**Background**

We build specialist vending equipment and sell it through dealers, who supply bars and small shops. They are asking for a wall-hung, cashless vending kiosk for vapes and nicotine pouches. Their customers have no floor space to spare, and must check each buyer's ID.

**Goals**

- Hold at least 65 packs of at least eight products: cartons 50 x 72 mm, 25 or 35 mm thick, up to 100 g; and round tins 70 mm across, 27 mm thick, up to 30 g. The stock of one product may weigh 1 kg.
- Deliver a pack within 5 s of payment, and confirm that it has fallen.
- Sell and advertise on a 32 inch portrait touchscreen with VESA 100 fixing.
- A hand in the pickup opening must not reach the stock.
- One person refills the kiosk from the front with no tool but the key.
- Dealers can change the card reader or the mains cord while the kiosk hangs on the wall.

**Constraints**

- Shut, and without its aerial: at most 700 mm wide, 1,150 mm high and 320 mm out from the wall.
- At most 70 kg empty, so that two people can hang it.
- Wall studs at 16 inch (406 mm) centres; M8 fixings.
- 120 V from one outlet, 50 W, with an IEC C14 inlet. Mains wiring is enclosed; cabinet and door are earthed.
- Dry indoor rooms.
- 500 kiosks a year.
- Factory cost no more than US$1,600, with screen and readers.

---

**Ten long lanes or forty short ones**

The brief pulls two ways: many packs, but only 320 mm out from the wall. A spiral coil that pushes a row of packs off a ledge is the cheapest way to sell one at a time, so the first question is which way the coils point.

If they point at the customer, about 100 mm of lane remains after the door, the motors and a drop shaft. That holds one thick carton, two thin ones or two tins. Eight lanes across and five levels give about 64 packs from forty motors. That misses the stock target and costs more.

Turned parallel to the wall, a lane gets 370 to 383 mm of coil and holds eight thin cartons, six thick ones or ten tins. Five trays of two lanes hold 76 packs with ten motors. The width adds up: a 140 mm shaft on the left, a 381 mm tray, 51 mm of motor and about 23 mm for wiring. A third lane in depth would add 78 mm to the 273.5 I end up with, which is too much. A sixth tray would add 150 mm to a height of 1,037 mm, also too much.

The 150 mm tray pitch is full. The tray's wall takes 110 mm, slide and shelf take 38, and 2 remain.

Packs fall freely down the shaft. A lift would have to travel up to 600 mm each way, and at 0.2 m/s that alone takes 6 s. The longest fall is about 0.82 m, so a pack lands at 4 m/s on 3 mm of foam.

**Moving a carton without wedging it**

The turns slant, so a carton needs more than its own thickness. Across its 50 mm width a turn of 30 mm radius covers 113 degrees. At 60 mm pitch that is 18.8 mm of slant. With 35 for the carton and 3.5 for the wire this makes 57.3, so 60 leaves 2.7 free. Thin cartons need 42.3 and get 44. Tins lean with the turns and get 35. A plastic rail inside the coil lifts each tin until its centre, at 63 mm, is level with the coil's crown, so it is pushed at mid-height.

For torque I take a 1 kg row at 60 mm pitch and a friction of 0.5. Pushing takes 0.05 N m, rubbing under the packs 0.30, since a carton's lower edges wedge on the turn's flanks and press with 2.1 times its weight, and the coil on the tray floor 0.16: about 0.5 N m. A bought 24 V vending gearmotor gives 0.83 at 20 rpm, one turn in 3 s. Stalled it gives 3.9 N m, which bends the 3.5 mm wire to 32 x 3,900 / (π x 3.5³) = 930 MPa. Hence spring steel, wound on a CNC bender. The coil needs no bearing, since it lies on the tray floor.

The coil's hairpin tail lies in an acetal coupler that snaps into the motor's eight-point bore. Pinched, it comes out and can be reset in 45 degree steps by hand.

Each tray rides on two bought ball slides with 120 mm of travel, which brings the rear lane's axis to within 6 mm of the cabinet's front. Tray, motors and two full rows weigh about 4.5 kg; a pair of slides laid flat bears 6. A magnet holds the tray at home.

**A pickup that shuts behind itself**

The bin has a steel flap in front and the chute above it, and an arm could follow the chute up to the trays. A motorised shutter needs a drive and a sensor. A fixed bend must still pass a 72 mm carton, and would catch some. Instead the flap does the work. A roller on it swings a rocker in the bin's left wall, whose arm lifts a hinged baffle across the chute in the flap's first 35 degrees, and holds it there up to the stop at 75. Roller and rocker only touch, so the door opens freely.

Five infrared beams cross the foot of the shaft at 16 mm pitch. The widest gap, at the left wall, is 22 mm, and the thinnest pack is 25.

**Sheet, and two small moulds**

At 500 a year nearly everything is laser-cut and folded steel, powder coated, with no press tools. The casing has about 1.83 m² of sheet, or 14.4 kg for each millimetre of thickness. At 1.8 mm that is 26 kg; 3 mm would add 17 and break the mass limit. Panels carry tabs that drop into notches in the rims, so the welder needs little fixturing. Only the couplers, 5,000 a year, and the tin rails, 1,000 a year, earn a mould.

**Door, wall and wiring**

The door is 66 mm deep: gasket, screen, VESA bosses and computer take about 56 behind its face. It weighs about 20 kg. Open, with its weight 300 mm from the pins, it loads the hinge with 59 N m, or 76 N between end screws 770 mm apart. Two pins in the cabinet carry the door while eleven M4 screws go in; a thin nut on the upper pin must keep the open door from tipping off it. Two keyed-alike plunger locks hold the free edge. Card terminal and ID scanner sit in a separate front panel, so a dealer changes one plate when the reader changes.

A flat bracket goes on the wall first, with slots for the studs' spacing. The kiosk is pushed over four M6 studs and let down 14 mm in keyholes, and the nuts are tightened from inside. With the door open the upper studs together are pulled by about 240 N.

Power comes up through the floor to a switched, fused inlet in a steel cover, which also shuts in the 108 W, 24 V supply. A partition keeps the service sockets apart from the mains. The cord's clamp and inlet are reached from the front. The controller runs one motor at a time, each behind its own resettable fuse. Five six-core harnesses climb the right wall, each with a loop for its tray's travel. Six leads cross to the door in a 16 mm conduit beside the hinge, where the swing mostly twists them.

Assembly follows access. The cabinet is welded and coated, then the bin, built on the bench, is screwed in. Supply, power cover and controller follow, then shelves and trays from the bottom up, and the finished door last. Any tray comes out again after four screws, a cable tie and two plugs.

**Against the brief**

- Stock: met, 76 packs in ten lanes.
- Delivery in 5 s: 3 s for the turn and 0.4 s for the fall at rated speed. To be tested with thick cartons, which at high friction may pass the rated torque for a moment.
- Confirmed fall: no pack fits between the beams; whether the sensor responds to one at 4 m/s is to be tested.
- Screen: met, on its VESA 100 bosses sits the computer; clamps hold the screen to the door.
- Reach to the stock: to be tested. One pack in the bin should not hinder the flap, but two or three left uncollected can now and then block it. Each payment may buy only one pack, and the next must be barred until sensors find the bin's whole floor empty.
- Refilling with the key only: met. The rear lane's cartons go in tilted, since the tray above still overhangs them by 23 mm, and a pulled-out tray must not be leant on. Stood upright, the same slides bear 20 kg a pair, and their 35 mm fit in the 38 below the tray; shelf and tray must be refolded for that, and tested under a leaning arm. None of the changes I call for is in the model yet, and all of them hold up its release.
- Reader and cord changed on the wall: met, from the front with the door open.
- Size: met. 607.5 mm wide locked and 621.5 with the bolts sprung out, 1,037 high, 273.5 from the wall.
- Mass: I specify 55 kg, but adding up the pieces gives about 63. Both are under 70; to be weighed.
- Wall studs: met, 406 mm with 8 of adjustment each way, in slots 9 wide for M8.
- 50 W: missed during a sale at full brightness. The loads alone come to 49.5 W, before conversion losses. The screen's brightness must be fixed at a draw of 20 W or less: if the conversions keep 80%, 50 W from the outlet feed 40 W of loads, and all but the screen take 19.5. That leaves almost nothing over, so the draw is to be tested both standing and during a sale.
- Mains enclosed, cabinet and door earthed: met. A 1 mm steel cover and the back panel shut in the C14 inlet, the supply and their wires. The inlet's earth goes to the back panel, and from there wires run to supply, cover and door.
- Dry rooms: met for that use only, since door and cabinet meet without a seal.
- Volume: met by processes without press tools.
- Cost: not costed, so US$1,600 isn't shown to be kept; sheet parts, bought units and assembly must be priced before release. Ten motors in place of forty, folded sheet, only two small moulds and a baffle without a drive serve it.
- Whether the packs survive their fall, up to 0.82 m for tins and 0.67 m for cartons, is to be tested.

design.py (build123d, millimetres) builds the pieces and their assembly, and ends with product, the parts list, where each made piece names the folder of its shop programs. Its other words: bodies: what moves as one, the first standing still; joins: how the copies of a body hold; joints: a tree, each at 0 in the pose drawn; after: joints that move first; holds_by: the pair that keeps a setting, or hand, or load; lifts_off: kept on by its weight, or free to be pulled out; stops: copies that meet at the end of a range; couples: gears, screws, belts and cables; followers: pushed along until they touch; cables: drawn only; order: each copy with the way it comes from, and how far; show: about six seconds of the product at work; stands: false if it is held, hung or bolted down; mounted: what a wall, door or bench holds; carries: the load of its use; yearly: how many are made in a year; spec: the ratings, loads, sizes and flows of such a product; turn: leaves its place by turning; drives: what moves each axis; tools: tool points with their payload. Part 1 of 4:

FILE: design.py
"""Wall-hung spiral vending kiosk: five sliding trays of two lanes behind a touchscreen door."""

import math

from build123d import *


# Cabinet. x runs along the wall, y from the front flange into the wall, z up from the underside.
WIDTH, HEIGHT, DEPTH = 599, 1029, 190
CORNER = 75
CASE = 1.8  # casing sheet
WELD_GAP = 0.1  # of a butt seam
PANEL_GAP = 0.4  # round the panels that are let into a rim
EDGE_BREAK, SMALL_HOLE = 0.2, 7.5  # blanks too large to tumble are brushed on both faces at the bench; small holes stay square
TAB_W, TAB_PLAY, TAB_X, TAB_Z = 20, 0.4, (-150, 150), (260, 770)  # a panel's tabs lie in the rim's notches, and are welded and ground flush
SEAM = 210  # the rims end here on the underside
HALF = WIDTH / 2
BACK = DEPTH - CASE  # inner face of the back panel
OPENING_X, OPENING_Z, OPENING_R = (-271.5, 279.5), (28, 1011), 52
PORT_X, PORT_Y, PORT_D, AERIAL_D = 215, 180, 8, 6.7  # aerial ports in the top
AERIAL_THREAD = 10  # SMA: 5.54 at least stays free over the nut for the aerial's coupling
CORD_AT, CORD_HOLE, CORD_ENTRY = (160, 120), 35, 44  # through base plate and floor; they pass the cord's C13 connector
CORD_D, CORD_CLAMP_AT = 8, (190, 84)
VENT_SLOT, VENT_PITCH, VENT_GRID = (40, 4), (50, 10), (4, 5)
VENTS_AT = [(42, 880), (-20, 110)]
UPRIGHT_X, UPRIGHT_W, UPRIGHT_T, UPRIGHT_Y, UPRIGHT_Z = (-109, 193), 30, 2, 172.5, (193, 1005)
UPRIGHT_PITCH, UPRIGHT_HOLES = 15, 51
BASE_HALF, BASE_Y, BASE_TOP, BASE_T = 208, (2.5, 186), 29, 1.5
BASE_LIP_X, BASE_LIP_Y, BASE_LIP_TOP = (82, 200), 10, 44

# Wall bracket
BRACKET_SIZE, BRACKET_WINDOW, BRACKET_T, BRACKET_Z = (490, 655), (450, 565), 3, 661
WALL_SLOT, WALL_PITCH = (24, 9), (406, 610)  # M8 fixings into studs at 16 inch centres
HANGER_PITCH, WALL_GAP = (460, 610), 10  # the gap takes the wall fixings' heads
KEYHOLE, KEYHOLE_DROP = 16, 14  # passes a hanger's nut
SPACER_D = 25  # wider than a keyhole, so that the back panel stops on it

# Holes
CLEAR_M3, CLEAR_M4, CLEAR_M6 = 3.4, 4.5, 6.6
TAP_M3, TAP_M4 = 3, 4
CLINCH_M4, CLINCH_M6 = 4, 6  # self-clinching studs
NUT_M3, NUT_M4, NUT_M5 = 4.2, 5.4, 6.4  # self-clinching nuts
RIVET_HOLE = 3.4
DRIVER_HOLE = 6.5  # passes a straight driver's blade
RELIEF = 2  # beside a flange that ends inside its blank

# Trays. Their heights are measured from the underside of the tray's floor.
TRAYS, TRAY_PITCH, FIRST_TRAY = 5, 150, 231
TRAY_X, TRAY_Y, TRAY_T = (-157, 224), (8, 166), 1
TRAY_LIP, TRAY_WALL, TRAY_CORNER = 27, 110, 10
TRAY_TRAVEL = 120
LANE_Y = (48, 126)
FENCE_Y, FENCE_T, FENCE_HIGH, FENCE_FOOT, FENCE_CORNER = (9, 86.5), 1.2, 63, 15, 8
SLOT, SLOT_PITCH, SLOT_FIRST, SLOT_ROWS = (30, 5), 50, -110, ((34, 7), (44, 6), (54, 7))
RIVET_X, RIVET_IN = [-88 + 76 * k for k in range(4)], 8
LATCH_X, LATCH_SLOT = -139, (5, 13)  # takes the lifter's catch
STIRRUP_W, STIRRUP_Z, STIRRUP_EYE = 22, -8, (12.4, -3.4)  # an ear under each lane's end carries the lifter's tongue
GUIDE_X, GUIDE_Z, GUIDE_T, GUIDE_REACH = (-157, 205), (49, 80), 1, 11.5  # keeps cartons upright against the coil's drag
GUIDE_RIVET_X, GUIDE_RIVET_Z, GUIDE_WINDOW = (-85, 165), 55, (9, 9.2)  # the windows pass the runners' screws
PLATE_T, PLATE_LAP = 1.2, 18  # motor plate
PLATE_RETURN = 29  # its front flange, beside the last pack
SLIDE_X, SLIDE_W, SLIDE_L, SLIDE_H, SLIDE_T = (-31, 161), 35, 160, 10, 1.2
RUNNER_W, BALL_D, BALL_Z, BALL_ROW, COLLAR = 26.6, 4, -4.2, 36, 3
RUNNER_SCREW_Y, RAIL_SCREW_Y = (81.5, 160), (78, 156)  # a key reaches the runner's screws past the coils
SHELF_X, SHELF_Y, SHELF_T = (-121, 205), 62, 2
SHELF_WEB, SHELF_LIP, SHELF_FLANGE, SHELF_SCREW_Z = (16, 28), 16, 28, 5
SHELF_WINDOW = (146, 72)
MAGNET_D, MAGNET_H, MAGNET_AT = 16, 4.5, (78, 10)
TRAY_Z = [FIRST_TRAY + k * TRAY_PITCH for k in range(TRAYS)]
TRAY_END = TRAY_X[1] - 2 * PLATE_T  # floor, walls and fences end at the motor plate's bends
GUIDE_Y = (FENCE_Y[1], TRAY_Y[1] - TRAY_T)  # each lane's rear side

# Coils and packs
WIRE, COIL_R = 3.5, 30
TAIL_BEND, TAIL_OFFSET, HOOK_LEG = 10, 8, 30  # the tail is a hairpin round the coupler's shank
TIN_PITCH, THICK_PITCH, THIN_PITCH = 35, 60, 44  # a thick box needs 60 to slide freely between the slanting turns
WINDING = {TIN_PITCH: 3810, THICK_PITCH: 2280, THIN_PITCH: 3135}  # degrees; a box's coil overhangs the floor, so that each turn drops one
SETTING_STEP = 45
TIP_AT = {TIN_PITCH: 150, THICK_PITCH: 105, THIN_PITCH: 105}  # the free end at home, clockwise from the top; a box's is clear of the box's foot
AXIS_Z = TRAY_T + COIL_R + WIRE / 2 + 0.15
BOX_W, BOX_H, THICK_BOX, THIN_BOX = 50, 72, 35, 25
TIN_D, TIN_T, TIN_EDGE, TIN_LID = 70, 27, 3, 6
TIN_SKEW = -11  # a tin follows the slant of the turns
LIFTER_W, LIFTER_Z, LIFTER_X, LIFTER_RAMP, LIFTER_NOSE, LIFTER_WALL = 12, (8.5, 28), (-168, 212.9), -136, 11, 2  # it clears a coil that has rolled to the lane's side
LIFTER_POST = -165  # 11 past the coil's tip, whose length varies by 4
LIFTER_TONGUE, LIFTER_CATCH, LIFTER_WEB, LIFTER_PLAY = 2.2, 0.9, 1.2, 0.2
LIFTER_END, JOURNAL_D, JOURNAL_L = 2.6, 5, 9  # its far end rests in the coupler
OUTPUT_NOSE = 4  # holds the tail clear of the motor's screws
SHANK, SHANK_BORE, SHANK_CORED, FORK_ROOT, PRONG, FORK_PLAY = 9.8, 5.4, 9, 11, 2, 0.15  # coupler
CROSSBAR, TAIL_GAP, CROSSBAR_WALL, BARB, BARB_L = 39, 3.9, 2.5, 0.9, 5
DRAFT = 0.6
TAIL_Z = -(OUTPUT_NOSE + FORK_PLAY + WIRE / 2)  # from the motor's mounting face
COUPLER_FACE = TAIL_Z - TAIL_GAP / 2 - CROSSBAR_WALL
TAIL_STRAIGHT = math.sqrt((COIL_R - TAIL_BEND) ** 2 - (TAIL_BEND - TAIL_OFFSET) ** 2)
TAIL_SWEEP = 90 + math.degrees(math.asin((TAIL_BEND - TAIL_OFFSET) / (COIL_R - TAIL_BEND)))
HOME_TWIST = {pitch: (180 + tip - TAIL_SWEEP - WINDING[pitch]) % 360 for pitch, tip in TIP_AT.items()}  # of the coupler; they differ by whole settings
BORE_TWIST = HOME_TWIST[TIN_PITCH] % SETTING_STEP  # of the output's bore at home
BOX_Z = AXIS_Z - math.sqrt((COIL_R - WIRE / 2) ** 2 - (BOX_W / 2) ** 2) + 0.3  # a box stands on the lowest arc of a turn

# Gearmotor, about its output, from its mounting face
GEAR_W, GEAR_Y, GEAR_T, GEAR_SAG = 56, (-22, 74), 18, 6
GEAR_SCREWS = [(-22, 25), (22, 67)]
OUTPUT_D, OUTPUT_L, OUTPUT_BORE, CAM_D, CAM_T = 18, 25, 10.1, 22, 5
CAN_D, CAN_L, CAN_Y = 24.4, 30, 57
CARD_Y, CARD_Z, CARD_W, PLUG = (14, 43), 27, 44, (10, 8, 6)
PLUG_X = -15
TIE_AT, TIE_BASE, TIE_EYE = (-18.5, -8), (13, 13, 3.4), 5.6  # on the rear motor's case, under its plug

# Pickup bin
BIN_X, BIN_Y, BIN_TOP, BIN_T, BIN_CORNER = (-252, 76), (-52, 170), 174, 1.2, 29
BIN_SCREW_X, BIN_SCREW_Y = (-193, 11), (15, 146)
HOOD_LEG, HOOD_SKIRT = 116, 26
HOOD_SCREW_Y, HOOD_SCREW_Z, HOOD_REAR_SCREW = (-40, -20), (67, 143), (150, 158)  # left and right
CHUTE_X, CHUTE_Y, CHUTE_TOP, CHUTE_T, CHUTE_FOOT = -147, 10, 218, 1, 11
CHUTE_LEFT, WING_Z, WING_SLOPE = -295, 212, 55  # the wing leads packs in from the left wall
FLARE_Z, FLARE = 216, 10
PEG_D, PEG_L, PEG_REACH = 7.1, 20, 68.4  # the open flap's stops, so far along it from its rod; the rocker rests on the left one
PAD_X, PAD_Y, PAD_T, PAD_R, PAD_HOLE = (-222, 74), (-51, 167), 3, 4, 7  # the screws' heads lie below its face
LAMP, LAMP_AT, LAMP_EARS, LAMP_WINDOW = (40, 50, 18), (33, 47), 54, (28, 38)
BEAM, BEAM_X, BEAM_Y, BEAM_EARS, BEAM_BOSS, BEAM_SOCKET, LEAD_HOLE = (72, 10, 12), -197, 4, 82, 6, 3, 6  # drop sensor bars
BIN_IN = BIN_TOP - BIN_T  # underside of the hood
EYES, EYE_PITCH, EYE_D, RECEIVER_T = 5, 16, 5, 4  # the drop sensor's beams

# Anti-theft baffle. It hangs on the chute's rear wall; a roller on the flap swings a rocker, whose arm lifts it across the chute.
BAFFLE_AT, BAFFLE_X, BAFFLE_T, BAFFLE_RIM = (167.3, 220), (-242.5, -148.5), 1, 7  # it swings past the rocker with 2.5 of room
BAFFLE_FROM, BAFFLE_L, BAFFLE_STOP = 3.5, 155.5, 83  # it is lifted 77 degrees; the chute is shut from 73 to the stop
BAFFLE_KNUCKLES, BAFFLE_KNUCKLE_L, BAFFLE_STUDS, BAFFLE_STUD_DROP, BAFFLE_STUD_L = 5, 18, 56, 13, 8
BAFFLE_PEG_REACH, BAFFLE_PEG_L, BAFFLE_BUMPER_Z = 148, 6, 85
CRANK, CRANK_DIP, CRANK_LOBE, CRANK_PIN_L = 30, 52, 5.5, 8
ROCKER_AT, ROCKER_X, ROCKER_T, ROCKER_W, ROCKER_SWING = (24, 200), -247, 2, 16, 17.5
CAM_RAMP, CAM_NOSE, CAM_BLEND = (-24, -140), 10, 12  # the ramp's tip about the pivot, with the baffle shut
ARM_L, ARM_LEVEL, ARM_TIP = 132, 36, 9  # its end lies level under the crank's pin
SHAFT_L, BUSH_D, BUSH_L, BUSH_BORE, BUSH_COLLAR, BUSH_NUT = 16, 10, 10, 7.2, (15, 3.7), (16, 5)  # M10 x 1
WASHER = (9, 4.3, 0.8)  # ISO 7089 M4
BUSH_PITCH, BUSH_CHAMFER, BUSH_RELIEF = 1, 0.6, (8.7, 1.5)
ROLLER_AT, ROLLER, ROLLER_TAB = (12.5, -82), (10, 7), (16, 15)  # from the flap's rod; cam follower CF3

# Power unit and controller
COVER_X, COVER_Y, COVER_Z, COVER_T, END_T = (104, 191, 288), (145, 92), (90, 192), 1, 1.5
FLOOR_FEET, LID_FEET, COVER_FOOT, COVER_STUD_OUT = (140, 226), (250,), (24, 21), 12
SUPPLY_HOLE, SERVICE_HOLE = ((250, 135), 12, 8), ((211, 127), 25, 19)  # place, hole and grommet's bore; 19 passes LAN and USB plugs
PARTITION, PARTITION_LAP = (231, 143), 10  # walls the service sockets off from the mains
COVER_SLOT, COVER_SLOT_PITCH, COVER_SLOTS, LOUVRE_L = (16, 2.5), (19, 5), (4, 2), 34  # over the air space in front of the supply
INLET_AT, INLET_CUT = (268, 131), (27.5, 47.5)  # IEC 60320 C14 with switch and fuse
SOCKET_AT, SOCKET_CUT, SOCKET_PITCH = (212, 129), (19, 50), 31
SUPPLY, SUPPLY_AT, SUPPLY_HOLES = (129, 97, 30), (172, 141), (105, 77)
CHASSIS_T, CHASSIS_EAR, CHASSIS_WINDOW, SUPPLY_HEADS = 2, 20, (85, 57), 8  # the supply's screws enter it by 2 at most
SUPPLY_STEP, TERMINALS, TERMINAL_PITCH = 17, 7, 9.5
EARTH_AT, SUPPLY_EARTH_AT, STRAP_AT = (274, 172), (274, 119), (178, 62)  # a stud for each earth wire
BOND_AT, LID_EARTH_AT = (257, 141), (258, 112)  # the power cover's earth wire
BOARD, BOARD_AT, BOARD_HOLES = (130, 84, 1.6), (82, 96), [(-60, -37), (60, -37), (-60, 37), (60, 37), (0, 22)]
RACK_X, RACK_T, RACK_TOP, RACK_FOOT, RACK_SCREW = 82, 1.2, 142, 46, (120, 80)
STANDOFF, STANDOFF_D = 8, 4.2
TRAY_PLUGS = [(42 - 21 * k, 34) for k in range(TRAYS)]  # on the board
LAMP_PLUG, SENDER_PLUG, RECEIVER_PLUG = (59, 22), (59, 10), (59, -3)
SUPPLY_PLUG, DOOR_PLUG, SERIAL_PLUG, PLUG_HIGH = (42, -34), (20, -34), (-40, -34), 7
LOOM_X, LOOM_Y, LOOM_PITCH, LOOM_Z = 294, 48, 6, 190  # the harnesses, under the lowest tray and up the right wall
FLOOR_CLIP, DOOR_CLIP = (180, 45), (-36, 250)
CONDUIT_D, CONDUIT_X, CONDUIT_Z, CONDUIT_FACE = 16, 264, (62, 164), 24  # it climbs beside the hinge, so that the door's swing mostly twists it
ANCHOR_T, ANCHOR_W, ANCHOR_DROP, ANCHOR_FOOT = 1.5, 22, 28, 16  # its two brackets
P_CLIPS = {CONDUIT_D: (12, 1.4, 5.3, 16, 22), CORD_D: (10, 1.2, 4.4, 12, 17)}  # width, band, hole, and from the axis to screw and end
CLIP_BEND, CLIP_GAP = 1, 0.2  # of a P-clip's upper leg

# Door, drawn shut
GAP, DOOR_DEPTH, DOOR_OPEN = 3, 66, 60
DOOR_FRONT = -GAP - DOOR_DEPTH
FACE_IN = DOOR_FRONT + CASE  # inner side of the door's face
DOOR_IN_X, DOOR_IN_Z, DOOR_IN_R, DOOR_WIDE_X = (-278.5, 281.5), (12, 1007), 56, 269
HINGE_W, HINGE_T, KNUCKLE, HINGE_PIN, KNUCKLES, KNUCKLE_L = 20, 1.2, 5.6, 3.2, 23, 38.5
HINGE_X, HINGE_Y = HALF + 3.2, -GAP / 2
HINGE_SCREW_X, HINGE_SCREW_Z, HEAD_ROOM = 290, [113 + 77 * k for k in range(11)], 9
PILOT_Z, PILOT_D, PILOT_L = (150, 845), CLINCH_M4, 6  # two flush studs carry the door while the hinge is screwed on
HINGE_SLOT = (6, CLEAR_M4)  # in the fixed leaf; takes up 1 each way along the hinge
BUMPER_X, BUMPER_Z = 188, 1017
LOCK_Y, LOCK_Z = -34, (192, 832)
LOCK_D, LOCK_FLAT, LOCK_HEAD, LOCK_L = 19, 16, (23, 2.5), 26  # 19 mm lock hole with flats
PLUG_D, BOLT_D, THROW, LOCK_NUT = 13, 8, 14, (22, 3)
KEEPER_X, KEEPER_T, KEEPER_W, KEEPER_REACH, KEEPER_FOOT = -268.5, 3, 26, 49, 28
KEEPER_SCREW_X, KEEPER_SLOT = (-291, -279), (15, 9)
LINER_X, LINER_Z, LINER_T, LINER_CORNER, LINER_FOLD = (-274, 282), (176, 1003), 0.8, 50, 9
LINER_NOTCH_X, LINER_NOTCHES, LINER_STEP = -239, ((176, 232), (794, 872)), (240, 965)
LINER_HOLES, LINER_HOLE = [(101, 265), (42, 238)], 24
LINER_LEFT = [(-264, 247 + 231 * k) for k in range(4)]
LINER_RIGHT = [(276, z + step) for z in (235, 518, 801) for step in (-25, 0, 25)]
SCREEN, SCREEN_Z, SCREEN_WINDOW = (430, 735, 32), 630, (397, 702)  # 32 inch panel, 393 x 698 active
GASKET, GASKET_WINDOW, GASKET_R = (426, 731), (399, 704), 4
GASKET_T, GASKET_SET = 6, 4  # free, as drawn, and squeezed
VESA, VESA_BOSS = 100, 6  # VESA 100
VIDEO_BLOCK, VIDEO_RISE = (150, 50, 16), 230  # its sockets stand far enough above the computer for two plugs and a bight
CLAMP_W, CLAMP_T, CLAMP_X, CLAMP_Z = 40, 2, (204, 217, 231, 240), (380, 630, 880)  # lip, web, stud, end
REST_X = 50  # two more clamps stand under the screen
COMPUTER = (140, 116, 1.6)
CONVERTER, CONVERTER_AT, CONVERTER_EARS = (36, 64, 20), (244, 500), 78
DOOR_EARTH_AT = (245, 300)
PICKUP_X, PICKUP_Z = (-234, 58), (52, 148)
PANEL_X, PANEL_Z, PANEL_LAP, PANEL_STUD = (104, 250), (74, 240), (18, 12), (10, 14)
TERMINAL, TERMINAL_AT, TERMINAL_STUDS = (62, 112, 26), (147, 157), (44, 130)
SCANNER, SCANNER_AT, SCANNER_STUDS = (48, 48, 26), (218, 189), (0, 66)
SPEAKER_D, SPEAKER_AT = 40, (218, 108)
TRIM, TRIM_INSET, TRIM_BUTT = (5, 1.5), 10, 0.6
FLAP_X, FLAP_BOTTOM, FLAP_T, FLAP_OPEN = (-238.5, 68), 42, 1.2, 75
ROD_D, ROD_Y, ROD_Z, ROD_PLAY, CURL = 4, -60, 162, 0.6, 260
EAR_DEPTH, EAR_BELOW, FLAP_PLAY, CLIP_PLAY = 13, 5.5, 0.5, 0.5
EAR_X, EAR_T, EAR_Z, EAR_STUD_X, EAR_STUD_Z = (-235, 59), 1.5, (169, 195), (-223, -88, 47), 181
GROOVE_D, GROOVE_W, ROD_END, ROD_CHAMFER = 3.2, 0.65, 3, 0.4  # DIN 6799
GROOVE_AT = (EAR_X[1] - EAR_X[0]) / 2 + CLIP_PLAY
ROD_L = 2 * (GROOVE_AT + GROOVE_W + ROD_END)
SCREEN_BACK = FACE_IN + GASKET_SET + SCREEN[2]

LOW = (Align.CENTER, Align.CENTER, Align.MIN)
HIGH = (Align.CENTER, Align.CENTER, Align.MAX)


def mid(pair):
    return (pair[0] + pair[1]) / 2


def span(pair):
    return abs(pair[1] - pair[0])


def grid(at, pitch):
    """The corners of a rectangle about a point."""
    return sorted({(at[0] + i * pitch[0] / 2, at[1] + k * pitch[1] / 2) for i in (-1, 1) for k in (-1, 1)})


def across(y):
    """The upright plane parallel to the wall at y; its normal points into the room."""
    return Plane.XZ.offset(-y)


def patch(xs, ys, radius=0):
    """A rectangle between two pairs of edges."""
    with BuildSketch() as shape:
        with Locations((mid(xs), mid(ys))):
            RectangleRounded(span(xs), span(ys), radius) if radius else Rectangle(span(xs), span(ys))
    return shape.sketch


def outline(inset):
    """The cabinet's round-cornered outline, so far inside its outer face."""
    return patch((inset - HALF, HALF - inset), (inset, HEIGHT - inset), CORNER - inset)


def tabs(width):
    """Where the panels' tabs cross a rim."""
    with BuildSketch() as shape:
        with Locations(*[(x, z) for x in TAB_X for z in (CASE, HEIGHT - CASE)]):
            Rectangle(width, 2 * CASE)
        with Locations(*[(x, z) for x in (CASE - HALF, HALF - CASE) for z in TAB_Z]):
            Rectangle(2 * CASE, width)
    return shape.sketch


def panel():
    """A panel that is let into a rim."""
    with BuildSketch() as shape:
        add(outline(CASE + PANEL_GAP))
        add(tabs(TAB_W))
    return shape.sketch


def notched(part, edges):
    """A rim or its closing strip, with the notches for a panel at each edge."""
    with BuildPart() as rim:
        add(part)
        with BuildSketch(across(edges[0] + CASE), across(edges[1])):
            add(tabs(TAB_W + TAB_PLAY))
        extrude(amount=CASE, mode=Mode.SUBTRACT)
    return rim.part


def swung(point, centre, angle):
    """A point (y, z), turned about a centre from y toward z."""
    moved = Vector(point[0] - centre[0], point[1] - centre[1]).rotate(Axis.Z, angle)
    return centre[0] + moved.X, centre[1] + moved.Y


def bent(corners, t, radii=None):
    """Section of folded sheet: one face runs through the corners, the metal lies to its left; radii are inside ones, one thickness if left out."""
    face = [Vector(corner) for corner in corners]
    ways = [(b - a).normalized() for a, b in zip(face, face[1:])]
    lefts = [Vector(-way.Y, way.X) for way in ways]
    other = [p + (a + b) * (t / (1 + a.dot(b))) for p, a, b in zip(face, lefts[:1] + lefts, lefts + lefts[-1:])]
    bends = list(zip(radii or [t] * len(ways), (a.cross(b).Z > 0 for a, b in zip(ways, ways[1:]))))
    with BuildSketch() as section:
        with BuildLine():
            FilletPolyline(*face, radius=[r + t * left for r, left in bends])
            FilletPolyline(*other, radius=[r + t * (not left) for r, left in bends])
            Line(face[0], other[0])
            Line(face[-1], other[-1])
        make_face()
    return section.sketch


def break_edges(sheet, t, size):
    """Chamfers the cut edges on both faces of a sheet, t thick; size 0 leaves it as the laser cuts it. Screw and clinch holes stay square."""
    if size:
        normals = {}
        for face in sheet.faces():
            for edge in face.edges():
                normals.setdefault(edge, []).append(face.normal_at(edge @ 0.5))
        square = [edge for edge, pair in normals.items() if abs(pair[0].dot(pair[-1])) < 0.01 and abs(edge.length - t) > 0.001]
        chamfer([edge for edge in square if not edge.is_closed or 2 * edge.radius > SMALL_HOLE], size)


def coil_length(pitch):
    return pitch * WINDING[pitch] / 360


def on_open_flap(along, off):
    """A point (y, z) so far along the open flap from its rod, and so far off its inner face."""
    turn, lift = math.radians(FLAP_OPEN), (ROD_D + ROD_PLAY) / 2 + FLAP_T + off
    return ROD_Y + lift * math.cos(turn) + along * math.sin(turn), ROD_Z + lift * math.sin(turn) - along * math.cos(turn)


def rim_section():
    corners = [(SEAM, 0), (HALF, 0), (HALF, HEIGHT), (-HALF, HEIGHT), (-HALF, 0), (-SEAM, 0)]
    return bent(corners, CASE, [CORNER - CASE] * 4)


HANGERS = grid((0, BRACKET_Z), HANGER_PITCH)
SUPPLY_SCREWS = grid(SUPPLY_AT, SUPPLY_HOLES)
COVER_STUDS = [(x, COVER_Z[0] - COVER_STUD_OUT) for x in FLOOR_FEET] + [(x, COVER_Z[1] + COVER_STUD_OUT) for x in LID_FEET]
CHASSIS_STUDS = grid((SUPPLY_AT[0] + (SUPPLY[0] + CHASSIS_EAR) / 2, SUPPLY_AT[1]), (0, SUPPLY[1] - CHASSIS_EAR))
EARTH_STUDS = [EARTH_AT, SUPPLY_EARTH_AT, STRAP_AT, BOND_AT]
BACK_STUDS = [*COVER_STUDS, *CHASSIS_STUDS, *EARTH_STUDS]
PEG_AT = on_open_flap(PEG_REACH, PEG_D / 2)
BAFFLE_FACE = BAFFLE_AT[0] - GAP / 2  # its rear face, on the hinge's leaf
BAFFLE_PEG_AT = swung((BAFFLE_FACE - BAFFLE_RIM - STANDOFF_D / 2, BAFFLE_AT[1] - BAFFLE_PEG_REACH), BAFFLE_AT, -BAFFLE_STOP)
BAFFLE_NUTS = grid((mid(BAFFLE_X), BAFFLE_AT[1] - BAFFLE_STUD_DROP), (BAFFLE_STUDS, 0))
BEAM_EYES = [(BEAM_X + (k - (EYES - 1) / 2) * EYE_PITCH, BIN_IN - BEAM[2] / 2) for k in range(EYES)]
CRANK_AT = swung((BAFFLE_AT[0] - CRANK, BAFFLE_AT[1]), BAFFLE_AT, CRANK_DIP)
ROLLER_X = FLAP_X[0] - 2 * FLAP_T
LEFT_HOOD_SCREWS = [(HOOD_SCREW_Y[0], z) for z in HOOD_SCREW_Z]
RIGHT_HOOD_SCREWS = [(HOOD_SCREW_Y[1], z) for z in HOOD_SCREW_Z] + [HOOD_REAR_SCREW]
BIN_SCREWS = [(x, y) for x in BIN_SCREW_X for y in BIN_SCREW_Y]
PAD_HOLES = [(x - mid(PAD_X), y - mid(PAD_Y)) for x, y in BIN_SCREWS]
RACK_SCREWS = grid((RACK_SCREW[0], BOARD_AT[0]), (0, RACK_SCREW[1]))
KEEPER_SCREWS = [(x, z) for z in LOCK_Z for x in KEEPER_SCREW_X]
PANEL_STUDS = grid((mid(PANEL_X), mid(PANEL_Z)), (span(PANEL_X) + 2 * PANEL_STUD[0], span(PANEL_Z) - 2 * PANEL_STUD[1]))
READER_STUDS = grid(TERMINAL_AT, TERMINAL_STUDS) + grid(SCANNER_AT, SCANNER_STUDS)
CONVERTER_STUDS = grid(CONVERTER_AT, (0, CONVERTER_EARS))
BEAM_SCREWS = grid((BEAM_X, BEAM_Y), (BEAM_EARS, 0))
RECEIVER_SCREWS = grid((BEAM_X, BIN_IN - BEAM[2] / 2), (BEAM_EARS, 0))
LAMP_SCREWS = grid(LAMP_AT, (LAMP_EARS, 0))
CLAMPS = [(side * CLAMP_X[2], z) for side in (-1, 1) for z in CLAMP_Z]
RESTS = [(side * REST_X, SCREEN_Z - (SCREEN[1] - SCREEN[0]) / 2 - CLAMP_X[2]) for side in (-1, 1)]
EAR_STUDS = [(x, EAR_STUD_Z) for x in EAR_STUD_X]
FACE_STUDS = [*CLAMPS, *RESTS, *PANEL_STUDS, *EAR_STUDS, *CONVERTER_STUDS, DOOR_EARTH_AT]


# Cabinet


def make_shell_wrap(edge_break=EDGE_BREAK):
    with BuildPart() as wrap:
        with BuildSketch(across(DEPTH)):
            add(rim_section())
        extrude(amount=DEPTH)
        break_edges(wrap, CASE, edge_break)
        with Locations((-PORT_X, PORT_Y, HEIGHT)):
            Hole(PORT_D / 2, CASE)
        with Locations((PORT_X, PORT_Y, HEIGHT)):
            Hole(AERIAL_D / 2, CASE)
    return notched(wrap.part, (0, DEPTH))


def make_shell_floor(edge_break=EDGE_BREAK):
    with BuildPart() as floor:
        with BuildSketch():
            add(patch((WELD_GAP - SEAM, SEAM - WELD_GAP), (0, DEPTH)))
        extrude(amount=CASE)
        with Locations((*CORD_AT, CASE)):
            Hole(CORD_ENTRY / 2)
        break_edges(floor, CASE, edge_break)
    return notched(floor.part, (0, DEPTH))


def make_front_flange(edge_break=EDGE_BREAK):
    with BuildPart() as flange:
        with BuildSketch(across(CASE)):
            add(panel())
            add(patch(OPENING_X, OPENING_Z, OPENING_R), mode=Mode.SUBTRACT)
            with Locations(*[(HINGE_SCREW_X, z) for z in HINGE_SCREW_Z]):
                Circle(NUT_M4 / 2, mode=Mode.SUBTRACT)
            with Locations(*[(HINGE_SCREW_X, z) for z in PILOT_Z]):
                Circle(PILOT_D / 2, mode=Mode.SUBTRACT)
            with Locations(*KEEPER_SCREWS):
                Circle(CLEAR_M3 / 2, mode=Mode.SUBTRACT)
        extrude(amount=CASE)
        break_edges(flange, CASE, edge_break)
    return flange.part


def make_back_panel(edge_break=EDGE_BREAK):
    """Pushed home against the spacers and let down, it hangs by keyholes on the wall bracket's studs, whose nuts are then tightened from inside."""
    with BuildPart() as back:
        with BuildSketch(across(DEPTH)):
            add(panel())
            with Locations(*[(x, z - KEYHOLE_DROP) for x, z in HANGERS]):
                Circle(KEYHOLE / 2, mode=Mode.SUBTRACT)
                with Locations((0, (KEYHOLE_DROP - (CLEAR_M6 - CLINCH_M6) / 2) / 2)):
                    SlotCenterToCenter(KEYHOLE_DROP - (CLEAR_M6 - CLINCH_M6) / 2, CLEAR_M6, rotation=90, mode=Mode.SUBTRACT)
            with Locations(*SUPPLY_SCREWS):
                Circle(SUPPLY_HEADS / 2, mode=Mode.SUBTRACT)
            with Locations(*BACK_STUDS):
                Circle(CLINCH_M4 / 2, mode=Mode.SUBTRACT)
            with Locations(*VENTS_AT):
                with GridLocations(*VENT_PITCH, *VENT_GRID):
                    SlotOverall(*VENT_SLOT, mode=Mode.SUBTRACT)
        extrude(amount=CASE)
        break_edges(back, CASE, edge_break)
    return back.part


def make_upright():
    """A channel whose legs are welded to the back panel; all its holes are tapped, so that a shelf can be moved."""
    half, deep = UPRIGHT_W / 2, BACK - UPRIGHT_Y
    heights = [FIRST_TRAY + SHELF_SCREW_Z + k * UPRIGHT_PITCH for k in range(UPRIGHT_HOLES)]
    with BuildPart() as upright:
        with BuildSketch():
            add(bent([(-half, deep), (-half, 0), (half, 0), (half, deep)], UPRIGHT_T))
        extrude(amount=span(UPRIGHT_Z))
        with BuildSketch(Plane.XZ):
            with Locations(*[(0, z - UPRIGHT_Z[0]) for z in heights]):
                Circle(TAP_M4 / 2)
        extrude(amount=-UPRIGHT_T, mode=Mode.SUBTRACT)
    return upright.part


def make_base_plate():
    """The false floor under bin and controller, with a lip at the front of the equipment bay."""
    under, root = BASE_TOP - BASE_T, BASE_LIP_Y + 2 * BASE_T + RELIEF
    with BuildPart() as base:
        with BuildSketch(across(BASE_Y[1])):
            add(bent([(BASE_HALF, CASE), (BASE_HALF, BASE_TOP), (-BASE_HALF, BASE_TOP), (-BASE_HALF, CASE)], BASE_T))
        extrude(amount=span(BASE_Y))
        with BuildSketch():
            add(patch((BASE_LIP_X[0] - RELIEF, BASE_HALF), (0, root)))
        extrude(amount=BASE_TOP, mode=Mode.SUBTRACT)
        with BuildSketch(Plane.YZ.offset(BASE_LIP_X[0])):
            add(bent([(BASE_LIP_Y, BASE_LIP_TOP), (BASE_LIP_Y, under), (root, under)], BASE_T))
        extrude(amount=span(BASE_LIP_X))
        with Locations(*[(x, y, BASE_TOP) for x, y in BIN_SCREWS + RACK_SCREWS]):
            Hole(NUT_M3 / 2, BASE_T)
        with Locations((*CORD_AT, BASE_TOP)):
            Hole(CORD_HOLE / 2, BASE_T)
        with Locations((*CORD_CLAMP_AT, BASE_TOP)):
            Hole(NUT_M4 / 2, BASE_T)
    return base.part


def make_wall_bracket(edge_break=EDGE_BREAK):
    with BuildPart() as bracket:
        with BuildSketch():
            RectangleRounded(*BRACKET_SIZE, 10)
            RectangleRounded(*BRACKET_WINDOW, 20, mode=Mode.SUBTRACT)
            with GridLocations(*WALL_PITCH, 2, 2):
                SlotOverall(*WALL_SLOT, mode=Mode.SUBTRACT)
            with GridLocations(*HANGER_PITCH, 2, 2):
                Circle(CLINCH_M6 / 2, mode=Mode.SUBTRACT)
        extrude(amount=BRACKET_T)
        break_edges(bracket, BRACKET_T, edge_break)
    return bracket.part


def make_keeper():
    """Its foot bears behind the front flange; its slot takes the lock's bolt."""
    foot, side = CASE + KEEPER_T, KEEPER_X + KEEPER_T
    with BuildPart() as keeper:
        with BuildSketch():
            add(bent([(side, -KEEPER_REACH), (side, foot), (KEEPER_X - KEEPER_FOOT, foot)], KEEPER_T))
        extrude(amount=KEEPER_W / 2, both=True)
        chamfer(keeper.edges().filter_by(Axis.X).group_by(Axis.Y)[0], 3)
        with BuildSketch(Plane.YZ.offset(KEEPER_X)):
            with Locations((LOCK_Y, 0)):
                SlotOverall(*KEEPER_SLOT, rotation=90)
        extrude(amount=KEEPER_T, mode=Mode.SUBTRACT)
        with BuildSketch(across(foot)):
            with Locations(*[(x, 0) for x in KEEPER_SCREW_X]):
                Circle(NUT_M3 / 2)
        extrude(amount=KEEPER_T, mode=Mode.SUBTRACT)
    return keeper.part


def make_conduit_anchor():
    """About the clip's screw. Its foot is spot welded to the hinge side's wall; turned over, it serves the door."""
    t, half, wall = ANCHOR_T, ANCHOR_W / 2, HALF - CASE - CONDUIT_X + P_CLIPS[CONDUIT_D][3]
    root = wall - 2 * t - RELIEF
    with BuildPart() as anchor:
        with BuildSketch(Plane.XZ) as arm:
            Polygon((-9, -half), (root - 16, -half), (root, ANCHOR_DROP - half), (root, ANCHOR_DROP + half), (root - 16, ANCHOR_DROP + half), (-9, half), align=None)
            fillet(arm.vertices().filter_by(lambda v: v.X < root - 1), 4)
            Circle(NUT_M5 / 2, mode=Mode.SUBTRACT)
        extrude(amount=-t)
        with BuildSketch(Plane.XY.offset(ANCHOR_DROP)):
            add(bent([(root, 0), (wall, 0), (wall, ANCHOR_FOOT)], t))
        extrude(amount=half, both=True)
    return anchor.part


# Shelves and trays


def make_shelf():
    """Carries two slides. The rear flange hangs on the uprights, and the webs bear against them below it."""
    top, t = -SLIDE_H, SHELF_T
    inset = 2 * t + RELIEF
    flat_x, flat_y = (SHELF_X[0] + inset, SHELF_X[1] - inset), (SHELF_Y + inset, UPRIGHT_Y - inset)
    with BuildPart() as shelf:
        with BuildSketch(across(UPRIGHT_Y)):
            add(bent([(SHELF_X[1], top - SHELF_WEB[1]), (SHELF_X[1], top), (SHELF_X[0], top), (SHELF_X[0], top - SHELF_WEB[1])], t))
        extrude(amount=UPRIGHT_Y - flat_y[0])
        with BuildSketch(Plane.YZ):  # the webs grow toward the wall
            Polygon((flat_y[0], top - SHELF_WEB[0]), (flat_y[0], top - SHELF_WEB[1]), (flat_y[1] - 20, top - SHELF_WEB[1]), align=None)
        extrude(amount=HALF, both=True, mode=Mode.SUBTRACT)
        with BuildSketch(Plane.XY.offset(top)):
            add(patch((flat_x[0] - RELIEF + 0.5, flat_x[1] + RELIEF - 0.5), (flat_y[1], UPRIGHT_Y)))
            with Locations((mid(SLIDE_X), mid(flat_y))):
                RectangleRounded(*SHELF_WINDOW, 10)
            with Locations(*[(x, y) for x in SLIDE_X for y in RAIL_SCREW_Y]):
                Circle(CLEAR_M4 / 2)
        extrude(amount=-t, mode=Mode.SUBTRACT)
        with BuildSketch(Plane.YZ.offset(flat_x[0])):
            add(bent([(flat_y[1], top - t), (UPRIGHT_Y, top - t), (UPRIGHT_Y, top + SHELF_FLANGE)], t))
            add(bent([(flat_y[0], top), (SHELF_Y, top), (SHELF_Y, top - SHELF_LIP)], t))
        extrude(amount=span(flat_x))
        fillet(shelf.edges().filter_by(Axis.Y).group_by(Axis.Z)[-1], 3)
        with BuildSketch(across(UPRIGHT_Y)):
            with Locations(*[(x, SHELF_SCREW_Z) for x in UPRIGHT_X]):
                Circle(CLEAR_M4 / 2)
            with Locations(MAGNET_AT):
                Circle(NUT_M3 / 2)
        extrude(amount=t, mode=Mode.SUBTRACT)
    return shelf.part


def make_tray(edge_break=EDGE_BREAK):
    with BuildPart() as tray:
        with BuildSketch(Plane.YZ.offset(TRAY_X[0])):
            add(bent([(TRAY_Y[0], TRAY_LIP), (TRAY_Y[0], 0), (TRAY_Y[1], 0), (TRAY_Y[1], TRAY_WALL)], TRAY_T))
        extrude(amount=TRAY_END - TRAY_X[0])
        fillet(tray.edges().filter_by(Axis.Y).group_by(Axis.Z)[-1].sort_by(Axis.X)[0], TRAY_CORNER)
        with BuildSketch():
            with Locations(*[(x, y) for x in SLIDE_X for y in RUNNER_SCREW_Y]):
                Circle(CLEAR_M4 / 2)
            with Locations(*[(x, y + RIVET_IN) for x in RIVET_X for y in FENCE_Y]):
                Circle(RIVET_HOLE / 2)
            with Locations(*[(LATCH_X, y) for y in LANE_Y]):
                Rectangle(*LATCH_SLOT)
        extrude(amount=TRAY_T, mode=Mode.SUBTRACT)
        with BuildSketch(across(TRAY_Y[1])):
            with Locations(*[(x, GUIDE_RIVET_Z) for x in GUIDE_RIVET_X]):
                Circle(RIVET_HOLE / 2)
        extrude(amount=TRAY_T, mode=Mode.SUBTRACT)
        break_edges(tray, TRAY_T, edge_break)
        outside = TRAY_X[0] - 2 * TRAY_T
        with BuildSketch(*[across(y) for y in LANE_Y]):
            add(bent([(TRAY_X[0] + TRAY_T, TRAY_T), (outside, TRAY_T), (outside, STIRRUP_Z)], TRAY_T))
        extrude(amount=STIRRUP_W / 2, both=True)
        with BuildSketch(*[across(y) for y in LANE_Y]):
            add(patch((outside, TRAY_X[0]), (STIRRUP_EYE[1], TRAY_T)))
        extrude(amount=STIRRUP_EYE[0] / 2, both=True, mode=Mode.SUBTRACT)
    return tray.part


def make_motor_plate():
    """The tray's end wall; its laps are spot welded under the floor, behind the rear wall and on the lip."""
    t, face = PLATE_T, TRAY_X[1]
    foot, front, rear = t + RELIEF, TRAY_Y[0] + t + RELIEF, TRAY_Y[1] - t - RELIEF
    with BuildPart() as plate:
        with BuildSketch(across(rear)):
            add(bent([(face - PLATE_LAP, -t), (face, -t), (face, TRAY_WALL)], t))
        extrude(amount=rear - front)
        with BuildSketch(Plane.XY.offset(foot)):
            add(bent([(face, rear), (face, TRAY_Y[1] + t), (face - PLATE_LAP, TRAY_Y[1] + t)], t))
            add(bent([(face - PLATE_RETURN, TRAY_Y[0] - t), (face, TRAY_Y[0] - t), (face, front)], t))
        extrude(amount=TRAY_WALL - foot)
        fillet(plate.edges().filter_by(Axis.Y).group_by(Axis.Z)[-1].sort_by(Axis.X)[0], 3)
        with BuildSketch(Plane.YZ.offset(face)):
            with Locations(*[(y, AXIS_Z) for y in LANE_Y]):
                Circle(OUTPUT_D / 2 + 1)
                with Locations(*GEAR_SCREWS):
                    Circle(CLEAR_M3 / 2)
        extrude(amount=-t, mode=Mode.SUBTRACT)
    return plate.part


def make_fence(edge_break=EDGE_BREAK):
    """The slotted front wall of a lane: one behind the tray's lip, one between the lanes."""
    with BuildPart() as fence:
        with BuildSketch(Plane.YZ.offset(TRAY_X[0])):
            add(bent([(0, FENCE_HIGH), (0, 0), (FENCE_FOOT, 0)], FENCE_T))
        extrude(amount=TRAY_END - TRAY_X[0])
        fillet(fence.edges().filter_by(Axis.Y).group_by(Axis.Z)[-1].sort_by(Axis.X)[0], FENCE_CORNER)
        with BuildSketch(Plane.XZ):
            for row, (z, count) in enumerate(SLOT_ROWS):
                with Locations(*[(SLOT_FIRST + (k + row % 2 / 2) * SLOT_PITCH, z) for k in range(count)]):
                    SlotOverall(*SLOT)
            with Locations(*[(x, GUIDE_RIVET_Z - TRAY_T) for x in GUIDE_RIVET_X]):
                Circle(RIVET_HOLE / 2)
        extrude(amount=-FENCE_T, mode=Mode.SUBTRACT)
        with Locations(*[(x, RIVET_IN, FENCE_T) for x in RIVET_X]):
            Hole(RIVET_HOLE / 2, FENCE_T)
        break_edges(fence, FENCE_T, edge_break)
    return fence.part


def make_pack_guide():
    """An angle on a carton lane's rear side; its flange stands over the coil, 2 behind the cartons."""
    t, (low, top) = GUIDE_T, GUIDE_Z
    with BuildPart() as guide:
        with BuildSketch(Plane.YZ.offset(GUIDE_X[0])):
            add(bent([(0, low), (0, top), (-GUIDE_REACH, top)], t))
        extrude(amount=span(GUIDE_X))
        fillet(guide.edges().filter_by(Axis.Z).group_by(Axis.Y)[0], 3)
        with Locations(*[(x, 0, top) for x in SLIDE_X]):
            Box(GUIDE_WINDOW[0], GUIDE_WINDOW[1], 3 * t, align=(Align.CENTER, Align.MAX, Align.MAX), mode=Mode.SUBTRACT)
        with BuildSketch(Plane.XZ):
            with Locations(*[(x, GUIDE_RIVET_Z) for x in GUIDE_RIVET_X]):
                Circle(RIVET_HOLE / 2)
        extrude(amount=t, mode=Mode.SUBTRACT)
    return guide.part


def coil(pitch):
    """A left-hand helix toward -z, from a hairpin tail whose legs lie along x on both sides of its axis."""
    start, lead_in = TAIL_SWEEP - 90, 5
    with BuildLine() as turns:
        Helix(pitch, coil_length(pitch) - pitch * lead_in / 360, COIL_R, direction=(0, 0, -1), lefthand=True)
    helix = turns.line.edge()
    helix = helix.rotate(Axis.Z, start + lead_in - math.degrees(math.atan2((helix @ 0).Y, (helix @ 0).X))).translate((0, 0, -pitch * lead_in / 360))
    with BuildLine() as tail:
        hook = CenterArc((-TAIL_STRAIGHT, 0), TAIL_OFFSET, 90, 180)
        Line(hook @ 0 + (HOOK_LEG, 0), hook @ 0)
        Line(hook @ 1, (TAIL_STRAIGHT, -TAIL_OFFSET))
        turn = CenterArc((TAIL_STRAIGHT, TAIL_BEND - TAIL_OFFSET), TAIL_BEND, -90, TAIL_SWEEP - 3 * lead_in)
        Spline(turn @ 1, helix @ 0, tangents=(turn % 1, helix % 0))
    with BuildPart() as wire:
        with BuildSketch(Plane(helix @ 0, z_dir=helix % 0)) as section:
            Circle(WIRE / 2)
        sweep(path=helix, is_frenet=True)
        sweep(section.sketch, path=tail.wire())
    return wire.part


def make_tin_coil():
    return coil(TIN_PITCH)


def make_thick_box_coil():
    return coil(THICK_PITCH)


def make_thin_box_coil():
    return coil(THIN_PITCH)


def shank_core():
    """The coupler's blind bore, which is also the lifter's bearing."""
    deep = SHANK_CORED - COUPLER_FACE
    with BuildPart() as core:
        with Locations((0, 0, COUPLER_FACE)):
            Cone(SHANK_BORE / 2, SHANK_BORE / 2 - deep * math.tan(math.radians(DRAFT)), deep, align=LOW)
    return core.part


def make_coupler():
    """The coil's hairpin lies in the crossbar's outer grooves, and the gearmotor's output shuts it in. A closed square shank carries the torque;
    two prongs behind it latch on the output. Pinched, it comes out to be set in another eighth of a turn."""
    back, half, gap = -OUTPUT_NOSE - FORK_PLAY, SHANK / 2, SHANK / 2 - PRONG
    catch, wide, rib = OUTPUT_L + FORK_PLAY, TAIL_OFFSET + TAIL_GAP / 2 + CROSSBAR_WALL, TAIL_OFFSET - TAIL_GAP / 2 - CROSSBAR_WALL
    side = [(0, COUPLER_FACE), (half, COUPLER_FACE), (half, catch), (half + BARB, catch), (half + BARB, catch + 1), (half - 1, catch + BARB_L), (gap, catch + BARB_L), (gap, FORK_ROOT + 1), (gap - 1, FORK_ROOT), (0, FORK_ROOT)]
    with BuildPart() as coupler:
        with BuildSketch(Plane.YZ):
            Polygon(*side, align=None)
            mirror(about=Plane.YZ)
        extrude(amount=half, both=True, taper=DRAFT)
        with BuildSketch(Plane.YZ) as bar:
            add(patch((-wide, wide), (COUPLER_FACE, back)))
            fillet(bar.vertices().group_by(Axis.Y)[0], CROSSBAR_WALL)
            with GridLocations(2 * TAIL_OFFSET, 0, 2, 1):
                SlotCenterToCenter(2 * abs(TAIL_Z), TAIL_GAP, rotation=90, mode=Mode.SUBTRACT)
            add(patch((-rib, rib), (COUPLER_FACE + CROSSBAR_WALL, 0), 1), mode=Mode.SUBTRACT)
        extrude(amount=CROSSBAR / 2, both=True, taper=DRAFT)
        add(shank_core(), mode=Mode.SUBTRACT)
    return coupler.part


def make_tin_lifter():
    """A rail in the coil that raises the tins. Its tongue lies in the tray's stirrup and latches under the floor; its far end rests in the coupler."""
    (nose, end), (low, top), wall = LIFTER_X, LIFTER_Z, LIFTER_WALL
    edge, under, sole = TRAY_X[0] - LIFTER_PLAY, -LIFTER_PLAY / 2, STIRRUP_EYE[1] + LIFTER_PLAY / 2
    hook, tip = LATCH_X - LATCH_SLOT[0] / 2 + LIFTER_PLAY, LATCH_X + LATCH_SLOT[0] / 2 - 0.5
    post, crown = end - LIFTER_END, AXIS_Z + JOURNAL_D / 2 + 1
    with BuildPart() as lifter:
        with BuildSketch(Plane.XZ):
            Polygon(
                (nose, sole), (edge, sole), (edge + 5, -LIFTER_TONGUE), (tip - 1, -LIFTER_TONGUE), (tip, -1.6), (tip, -0.8), (hook + 1, LIFTER_CATCH), (hook, LIFTER_CATCH), (hook, under),
                (edge, under), (edge, LIFTER_CATCH), (LIFTER_POST, LIFTER_CATCH), (LIFTER_POST, low),
                (end, low), (end, crown), (post, crown), (post, top), (LIFTER_RAMP, top), (nose, LIFTER_NOSE), align=None,
            )
        extrude(amount=LIFTER_W / 2, both=True, taper=DRAFT)
        for side in (-1, 1):  # cored from both sides to a middle web
            with BuildSketch(Plane.XZ.offset(side * LIFTER_W / 2)) as pocket:
                Polygon((LIFTER_POST + wall, low + wall), (post, low + wall), (post, top - wall), (LIFTER_RAMP + 0.5, top - wall), (LIFTER_POST + wall, LIFTER_NOSE + 0.6), align=None)
                fillet(pocket.vertices(), 0.5)
            extrude(amount=-side * (LIFTER_W - LIFTER_WEB) / 2, taper=1, mode=Mode.SUBTRACT)
        with BuildSketch(Plane.YZ.offset(end + JOURNAL_L)):
            with Locations((0, AXIS_Z)):
                Circle(JOURNAL_D / 2)
        extrude(amount=-JOURNAL_L - LIFTER_END / 2)
        chamfer(lifter.faces().sort_by(Axis.X)[-1].edges(), 1)
    return lifter.part

# Pickup bin


def make_bin_tub(edge_break=EDGE_BREAK):
    """Floor and sides; under the shaft the left side runs on as a sloping wing."""
    (left, right), t = BIN_X, BIN_T
    wing = (CHUTE_LEFT, WING_Z + (left - CHUTE_LEFT) * math.tan(math.radians(WING_SLOPE)))
    with BuildPart() as tub:
        with BuildSketch(across(BIN_Y[1] - t)):
            add(bent([wing, (left, WING_Z), (left, BASE_TOP), (right, BASE_TOP), (right, BIN_IN)], t, [t, BIN_CORNER - t, t]))
        extrude(amount=span(BIN_Y) - t)
        with BuildSketch(Plane.YZ):
            add(patch((BIN_Y[0], CHUTE_Y + RELIEF), (BIN_IN - t, wing[1] + RELIEF)))
        extrude(amount=-HALF, mode=Mode.SUBTRACT)
        with BuildSketch(Plane.YZ):
            add(patch((BIN_Y[0], BIN_Y[1]), (BIN_IN - t, BIN_IN)))
        extrude(amount=HALF, mode=Mode.SUBTRACT)
        with BuildSketch(Plane.YZ.offset(left)):
            with Locations(*LEFT_HOOD_SCREWS):
                Circle(CLEAR_M3 / 2)
            with Locations(PEG_AT):
                Circle(PEG_D / 2)
            with Locations(ROCKER_AT):
                Circle(BUSH_D / 2 + 0.15)
        extrude(amount=t, mode=Mode.SUBTRACT)
        with BuildSketch(Plane.YZ.offset(right)):
            with Locations(*RIGHT_HOOD_SCREWS):
                Circle(NUT_M3 / 2)
            with Locations(PEG_AT):
                Circle(PEG_D / 2)
            with Locations(*LEFT_HOOD_SCREWS):
                Circle(DRIVER_HOLE / 2)
        extrude(amount=-t, mode=Mode.SUBTRACT)
        with Locations(*[(x, y, BASE_TOP + t) for x, y in BIN_SCREWS]):
            Hole(CLEAR_M3 / 2, t)
        break_edges(tub, t, edge_break)
    return tub.part


def make_bin_back():
    """Welded behind the tub; it rises as the chute's rear wall."""
    (left, right), t = BIN_X, BIN_T
    root = FLARE_Z - 2 * t
    with BuildPart() as back:
        with BuildSketch(across(BIN_Y[1])) as shape:
            Polygon((left, BASE_TOP), (right, BASE_TOP), (right, BIN_IN - t), (CHUTE_X + CHUTE_T, BIN_IN - t), (CHUTE_X + CHUTE_T, root), (left, root), align=None)
            fillet(shape.vertices().group_by(Axis.Y)[0].sort_by(Axis.X)[0], BIN_CORNER)
            with Locations(*RECEIVER_SCREWS):
                Circle(NUT_M3 / 2, mode=Mode.SUBTRACT)
            with Locations(*BEAM_EYES):
                Circle(EYE_D / 2, mode=Mode.SUBTRACT)
            with Locations(*BAFFLE_NUTS):
                Circle(CLEAR_M4 / 2, mode=Mode.SUBTRACT)
        extrude(amount=t)
        with BuildSketch(Plane.YZ.offset(left)):
            add(bent([(BIN_Y[1], root), (BIN_Y[1], FLARE_Z), (BIN_Y[1] + FLARE, FLARE_Z + FLARE)], t))
        extrude(amount=CHUTE_X + CHUTE_T - left)
    return back.part


def make_bin_hood(edge_break=EDGE_BREAK):
    """Closes the bin's top against a hand, but for the mouth under the shaft."""
    t = BIN_T
    left, right, foot, rear = BIN_X[0] - t, BIN_X[1] + t, BIN_TOP - HOOD_LEG, BIN_Y[1] - t - 0.3
    with BuildPart() as hood:
        with BuildSketch(across(rear)):
            add(bent([(right, foot), (right, BIN_TOP), (left, BIN_TOP), (left, foot)], t))
        extrude(amount=rear - BIN_Y[0])
        with BuildSketch(Plane.XY.offset(foot)):
            add(patch((left, CHUTE_X), (CHUTE_Y + CHUTE_T, rear)))
        extrude(amount=HOOD_LEG, mode=Mode.SUBTRACT)
        with BuildSketch(Plane.YZ):
            add(patch((CHUTE_Y + CHUTE_T, rear), (foot, BIN_TOP - HOOD_SKIRT)))
        extrude(amount=HALF, both=True, mode=Mode.SUBTRACT)
        with BuildSketch(Plane.YZ.offset(left)):
            with Locations(*LEFT_HOOD_SCREWS):
                Circle(NUT_M3 / 2)
        extrude(amount=t, mode=Mode.SUBTRACT)
        with BuildSketch(Plane.YZ.offset(right)):
            with Locations(*RIGHT_HOOD_SCREWS):
                Circle(CLEAR_M3 / 2)
            with Locations(*LEFT_HOOD_SCREWS):
                Circle(DRIVER_HOLE / 2)
        extrude(amount=-t, mode=Mode.SUBTRACT)
        with BuildSketch(Plane.XY.offset(BIN_IN)):
            with Locations(LAMP_AT):
                RectangleRounded(*LAMP_WINDOW, 3)
            with Locations(*LAMP_SCREWS):
                Circle(NUT_M3 / 2)
            with Locations(*BEAM_SCREWS):
                Circle(CLEAR_M3 / 2)
            with Locations((BEAM_X, BEAM_Y)):
                Circle(LEAD_HOLE / 2)
            with Locations(*[(BIN_SCREW_X[1], y) for y in BIN_SCREW_Y]):
                Circle(DRIVER_HOLE / 2)
        extrude(amount=t, mode=Mode.SUBTRACT)
        break_edges(hood, t, edge_break)
    return hood.part


def make_chute_collar(edge_break=EDGE_BREAK):
    """Front and right wall of the chute; its foot is spot welded on the hood."""
    t = CHUTE_T
    foot_x, rise = (BIN_X[0] + 2, CHUTE_X - t - RELIEF), BIN_TOP + 2 * t + RELIEF
    with BuildPart() as collar:
        with BuildSketch(Plane.XY.offset(BIN_TOP)):
            add(bent([(CHUTE_LEFT, CHUTE_Y), (CHUTE_X + t, CHUTE_Y), (CHUTE_X + t, BIN_Y[1] - BIN_T - 0.3)], t))
        extrude(amount=CHUTE_TOP - BIN_TOP)
        with BuildSketch(across(CHUTE_Y)):
            Polygon((CHUTE_LEFT, BIN_TOP), (foot_x[1] + RELIEF - 0.5, BIN_TOP), (foot_x[1] + RELIEF - 0.5, rise), (foot_x[0] - 8, rise), (CHUTE_LEFT, CHUTE_TOP - 4), align=None)
        extrude(amount=-t, mode=Mode.SUBTRACT)
        with BuildSketch(Plane.YZ.offset(foot_x[0])):
            add(bent([(CHUTE_Y - CHUTE_FOOT, BIN_TOP), (CHUTE_Y + t, BIN_TOP), (CHUTE_Y + t, rise)], t))
        extrude(amount=span(foot_x))
        with Locations(*[(x, y, BIN_TOP + t) for x, y in BEAM_SCREWS]):
            Hole(CLEAR_M3 / 2, t)
        with Locations((BEAM_X, BEAM_Y, BIN_TOP + t)):
            Hole(LEAD_HOLE / 2, t)
        with Locations(Plane.YZ.offset(CHUTE_X + t)):
            with Locations(BAFFLE_PEG_AT):
                Hole(STANDOFF_D / 2, t)
        break_edges(collar, t, edge_break)
    return collar.part


def make_bin_pad():
    """It covers the floor from the front edge on, so that the flap pushes a pack against no step."""
    with BuildPart() as pad:
        with BuildSketch():
            RectangleRounded(span(PAD_X), span(PAD_Y), PAD_R)
            with Locations(*PAD_HOLES):
                Circle(PAD_HOLE / 2, mode=Mode.SUBTRACT)
        extrude(amount=PAD_T)
    return pad.part


def make_baffle():
    """A shallow channel, spot welded on its hinge; the left flange widens into the crank. The drop sensor looks through it."""
    t, (left, right), top, foot = BAFFLE_T, BAFFLE_X, BAFFLE_AT[1] - BAFFLE_FROM, BAFFLE_AT[1] - BAFFLE_L
    rim, (y, z) = BAFFLE_FACE - BAFFLE_RIM, CRANK_AT
    with BuildPart() as baffle:
        with BuildSketch(Plane.XY.offset(foot)):
            add(bent([(right, rim), (right, BAFFLE_FACE), (left, BAFFLE_FACE), (left, rim)], t))
        extrude(amount=top - foot)
        with BuildSketch(Plane.YZ.offset(left)) as crank:
            Polygon((rim, top), (y - CRANK_LOBE, z + CRANK_LOBE), (y - CRANK_LOBE, z - CRANK_LOBE), (rim, 2 * z - top), align=None)
            fillet(crank.vertices().group_by(Axis.X)[0], 4)
            with Locations((y, z)):
                Circle(STANDOFF_D / 2, mode=Mode.SUBTRACT)
        extrude(amount=t)
        with BuildSketch(across(BAFFLE_FACE)):
            with Locations(*BEAM_EYES):
                Circle(EYE_D / 2 + 0.5)
        extrude(amount=t, mode=Mode.SUBTRACT)
    return baffle.part


def make_baffle_rocker():
    """About its pivot, with the baffle shut. The flap's roller climbs the straight ramp in its first 35 degrees, and then runs on an arc about the flap's rod."""
    rod, dwell = Vector(ROD_Y, ROD_Z) - Vector(ROCKER_AT), Vector(ROLLER_AT).length + ROLLER[0] / 2
    (x, y), hub, rail = CAM_RAMP, ROCKER_W / 2, CRANK_AT[1] - STANDOFF_D / 2 - ROCKER_AT[1]
    with BuildSketch() as arm:
        Polygon((0, hub), (0, -hub), (ROCKER_W, -ROCKER_W - 2), (ARM_L, rail - ARM_TIP), (ARM_L, rail), (ARM_L - ARM_LEVEL, rail), align=None)
        fillet(arm.vertices().group_by(Axis.X)[-1], 3)
        Circle(hub)
    with BuildPart() as rocker:
        with BuildSketch() as cam:
            Polygon((x, y), (x + CAM_NOSE, y), (ROCKER_W + 4, y / 2.5), (ROCKER_W + 4, 0), (0, 0), (x, y / 2), align=None)
            with Locations(rod):
                Circle(dwell, mode=Mode.SUBTRACT)
            fillet(cam.vertices().group_by(Axis.X)[0].sort_by(Axis.Y)[-1], CAM_BLEND)
            fillet(cam.vertices().group_by(Axis.Y)[0], 3)
            add(arm.sketch, rotation=ROCKER_SWING)
            Circle(PEG_D / 2, mode=Mode.SUBTRACT)
        extrude(amount=ROCKER_T)
    return rocker.part


def make_rocker_bush():
    """Its collar lies inside the bin's wall on z = 0, and keeps the rocker off it."""
    r, bore, (collar, high), (neck, neck_l), c = BUSH_D / 2, BUSH_BORE / 2, BUSH_COLLAR, BUSH_RELIEF, BUSH_CHAMFER
    with BuildPart() as bush:
        with BuildSketch(Plane.XZ):
            Polygon((bore, -high), (collar / 2, -high), (collar / 2, 0), (neck / 2, 0), (neck / 2, neck_l), (r, neck_l), (r, BUSH_L - c), (r - c, BUSH_L), (bore, BUSH_L), align=None)
        revolve(axis=Axis.Z)
    return bush.part


# Power unit and controller


def cover_corners(inset):
    (left, step, right), (shallow, deep) = COVER_X, COVER_Y
    return [(left + inset, BACK), (left + inset, shallow + inset), (step + inset, shallow + inset), (step + inset, deep + inset), (right - inset, deep + inset), (right - inset, BACK)]


def make_power_cover():
    """Shuts in the supply and the mains wiring; its front carries inlet and service sockets."""
    with BuildPart() as cover:
        with BuildSketch(Plane.XY.offset(COVER_Z[0])):
            add(bent(cover_corners(0), COVER_T))
        extrude(amount=span(COVER_Z))
        with BuildSketch(across(COVER_Y[1])):
            with Locations(INLET_AT):
                RectangleRounded(*INLET_CUT, 1)
            with Locations(SOCKET_AT):
                RectangleRounded(*SOCKET_CUT, 1)
        extrude(amount=-COVER_T, mode=Mode.SUBTRACT)
        with BuildSketch(across(COVER_Y[0])):
            with Locations((mid(COVER_X[:2]), SUPPLY_AT[1])):
                with GridLocations(7, LOUVRE_L + 6, 10, 2):
                    SlotOverall(LOUVRE_L, COVER_SLOT[1], rotation=90)
        extrude(amount=-COVER_T, mode=Mode.SUBTRACT)
    return cover.part


def make_power_partition():
    """With the cover's step it makes a room of their own for the service sockets and their leads; its laps are spot welded in."""
    t, (side, rear), lap = COVER_T, PARTITION, PARTITION_LAP
    step, front = COVER_X[1] + t, COVER_Y[1] + t
    with BuildPart() as partition:
        with BuildSketch(Plane.XY.offset(COVER_Z[0] + END_T + 0.5)):
            add(bent([(side + lap, front + t), (side, front + t), (side, rear), (step, rear), (step, rear - lap)], t))
        extrude(amount=span(COVER_Z) - 2 * END_T - 1)
    return partition.part


def power_end(z, way, feet, holes):
    """A vented end plate, welded into the cover; its feet stand off it, up (way 1) or down."""
    t, root = END_T, BACK - 2 * END_T - RELIEF / 4
    inner, foot = z - way * t, COVER_FOOT[1]
    corners = [(root, inner), (BACK, inner), (BACK, z + way * foot)]
    with BuildPart() as end:
        with BuildSketch(Plane.XY.offset(inner)) as shape:
            Polygon(*[(x, min(y, root)) for x, y in cover_corners(COVER_T + WELD_GAP)], align=None)
            chamfer(shape.vertices().filter_by(lambda v: v.Y < root - 1), 1.2)
            with Locations((mid(COVER_X[:2]), mid((COVER_Y[0] + 3, BACK - CHASSIS_T - SUPPLY[2] + 1)))):
                with GridLocations(*COVER_SLOT_PITCH, *COVER_SLOTS):
                    SlotOverall(*COVER_SLOT, mode=Mode.SUBTRACT)
            for at, d in holes:
                with Locations(at):
                    Circle(d / 2, mode=Mode.SUBTRACT)
        extrude(amount=way * t)
        for x in feet:
            with BuildSketch(Plane.YZ.offset(x)):
                add(bent(corners[::way], t))
            extrude(amount=COVER_FOOT[0] / 2, both=True)
        with BuildSketch(across(BACK)):
            with Locations(*[(x, z + way * COVER_STUD_OUT) for x in feet]):
                Circle(CLEAR_M4 / 2)
        extrude(amount=t, mode=Mode.SUBTRACT)
    return end.part
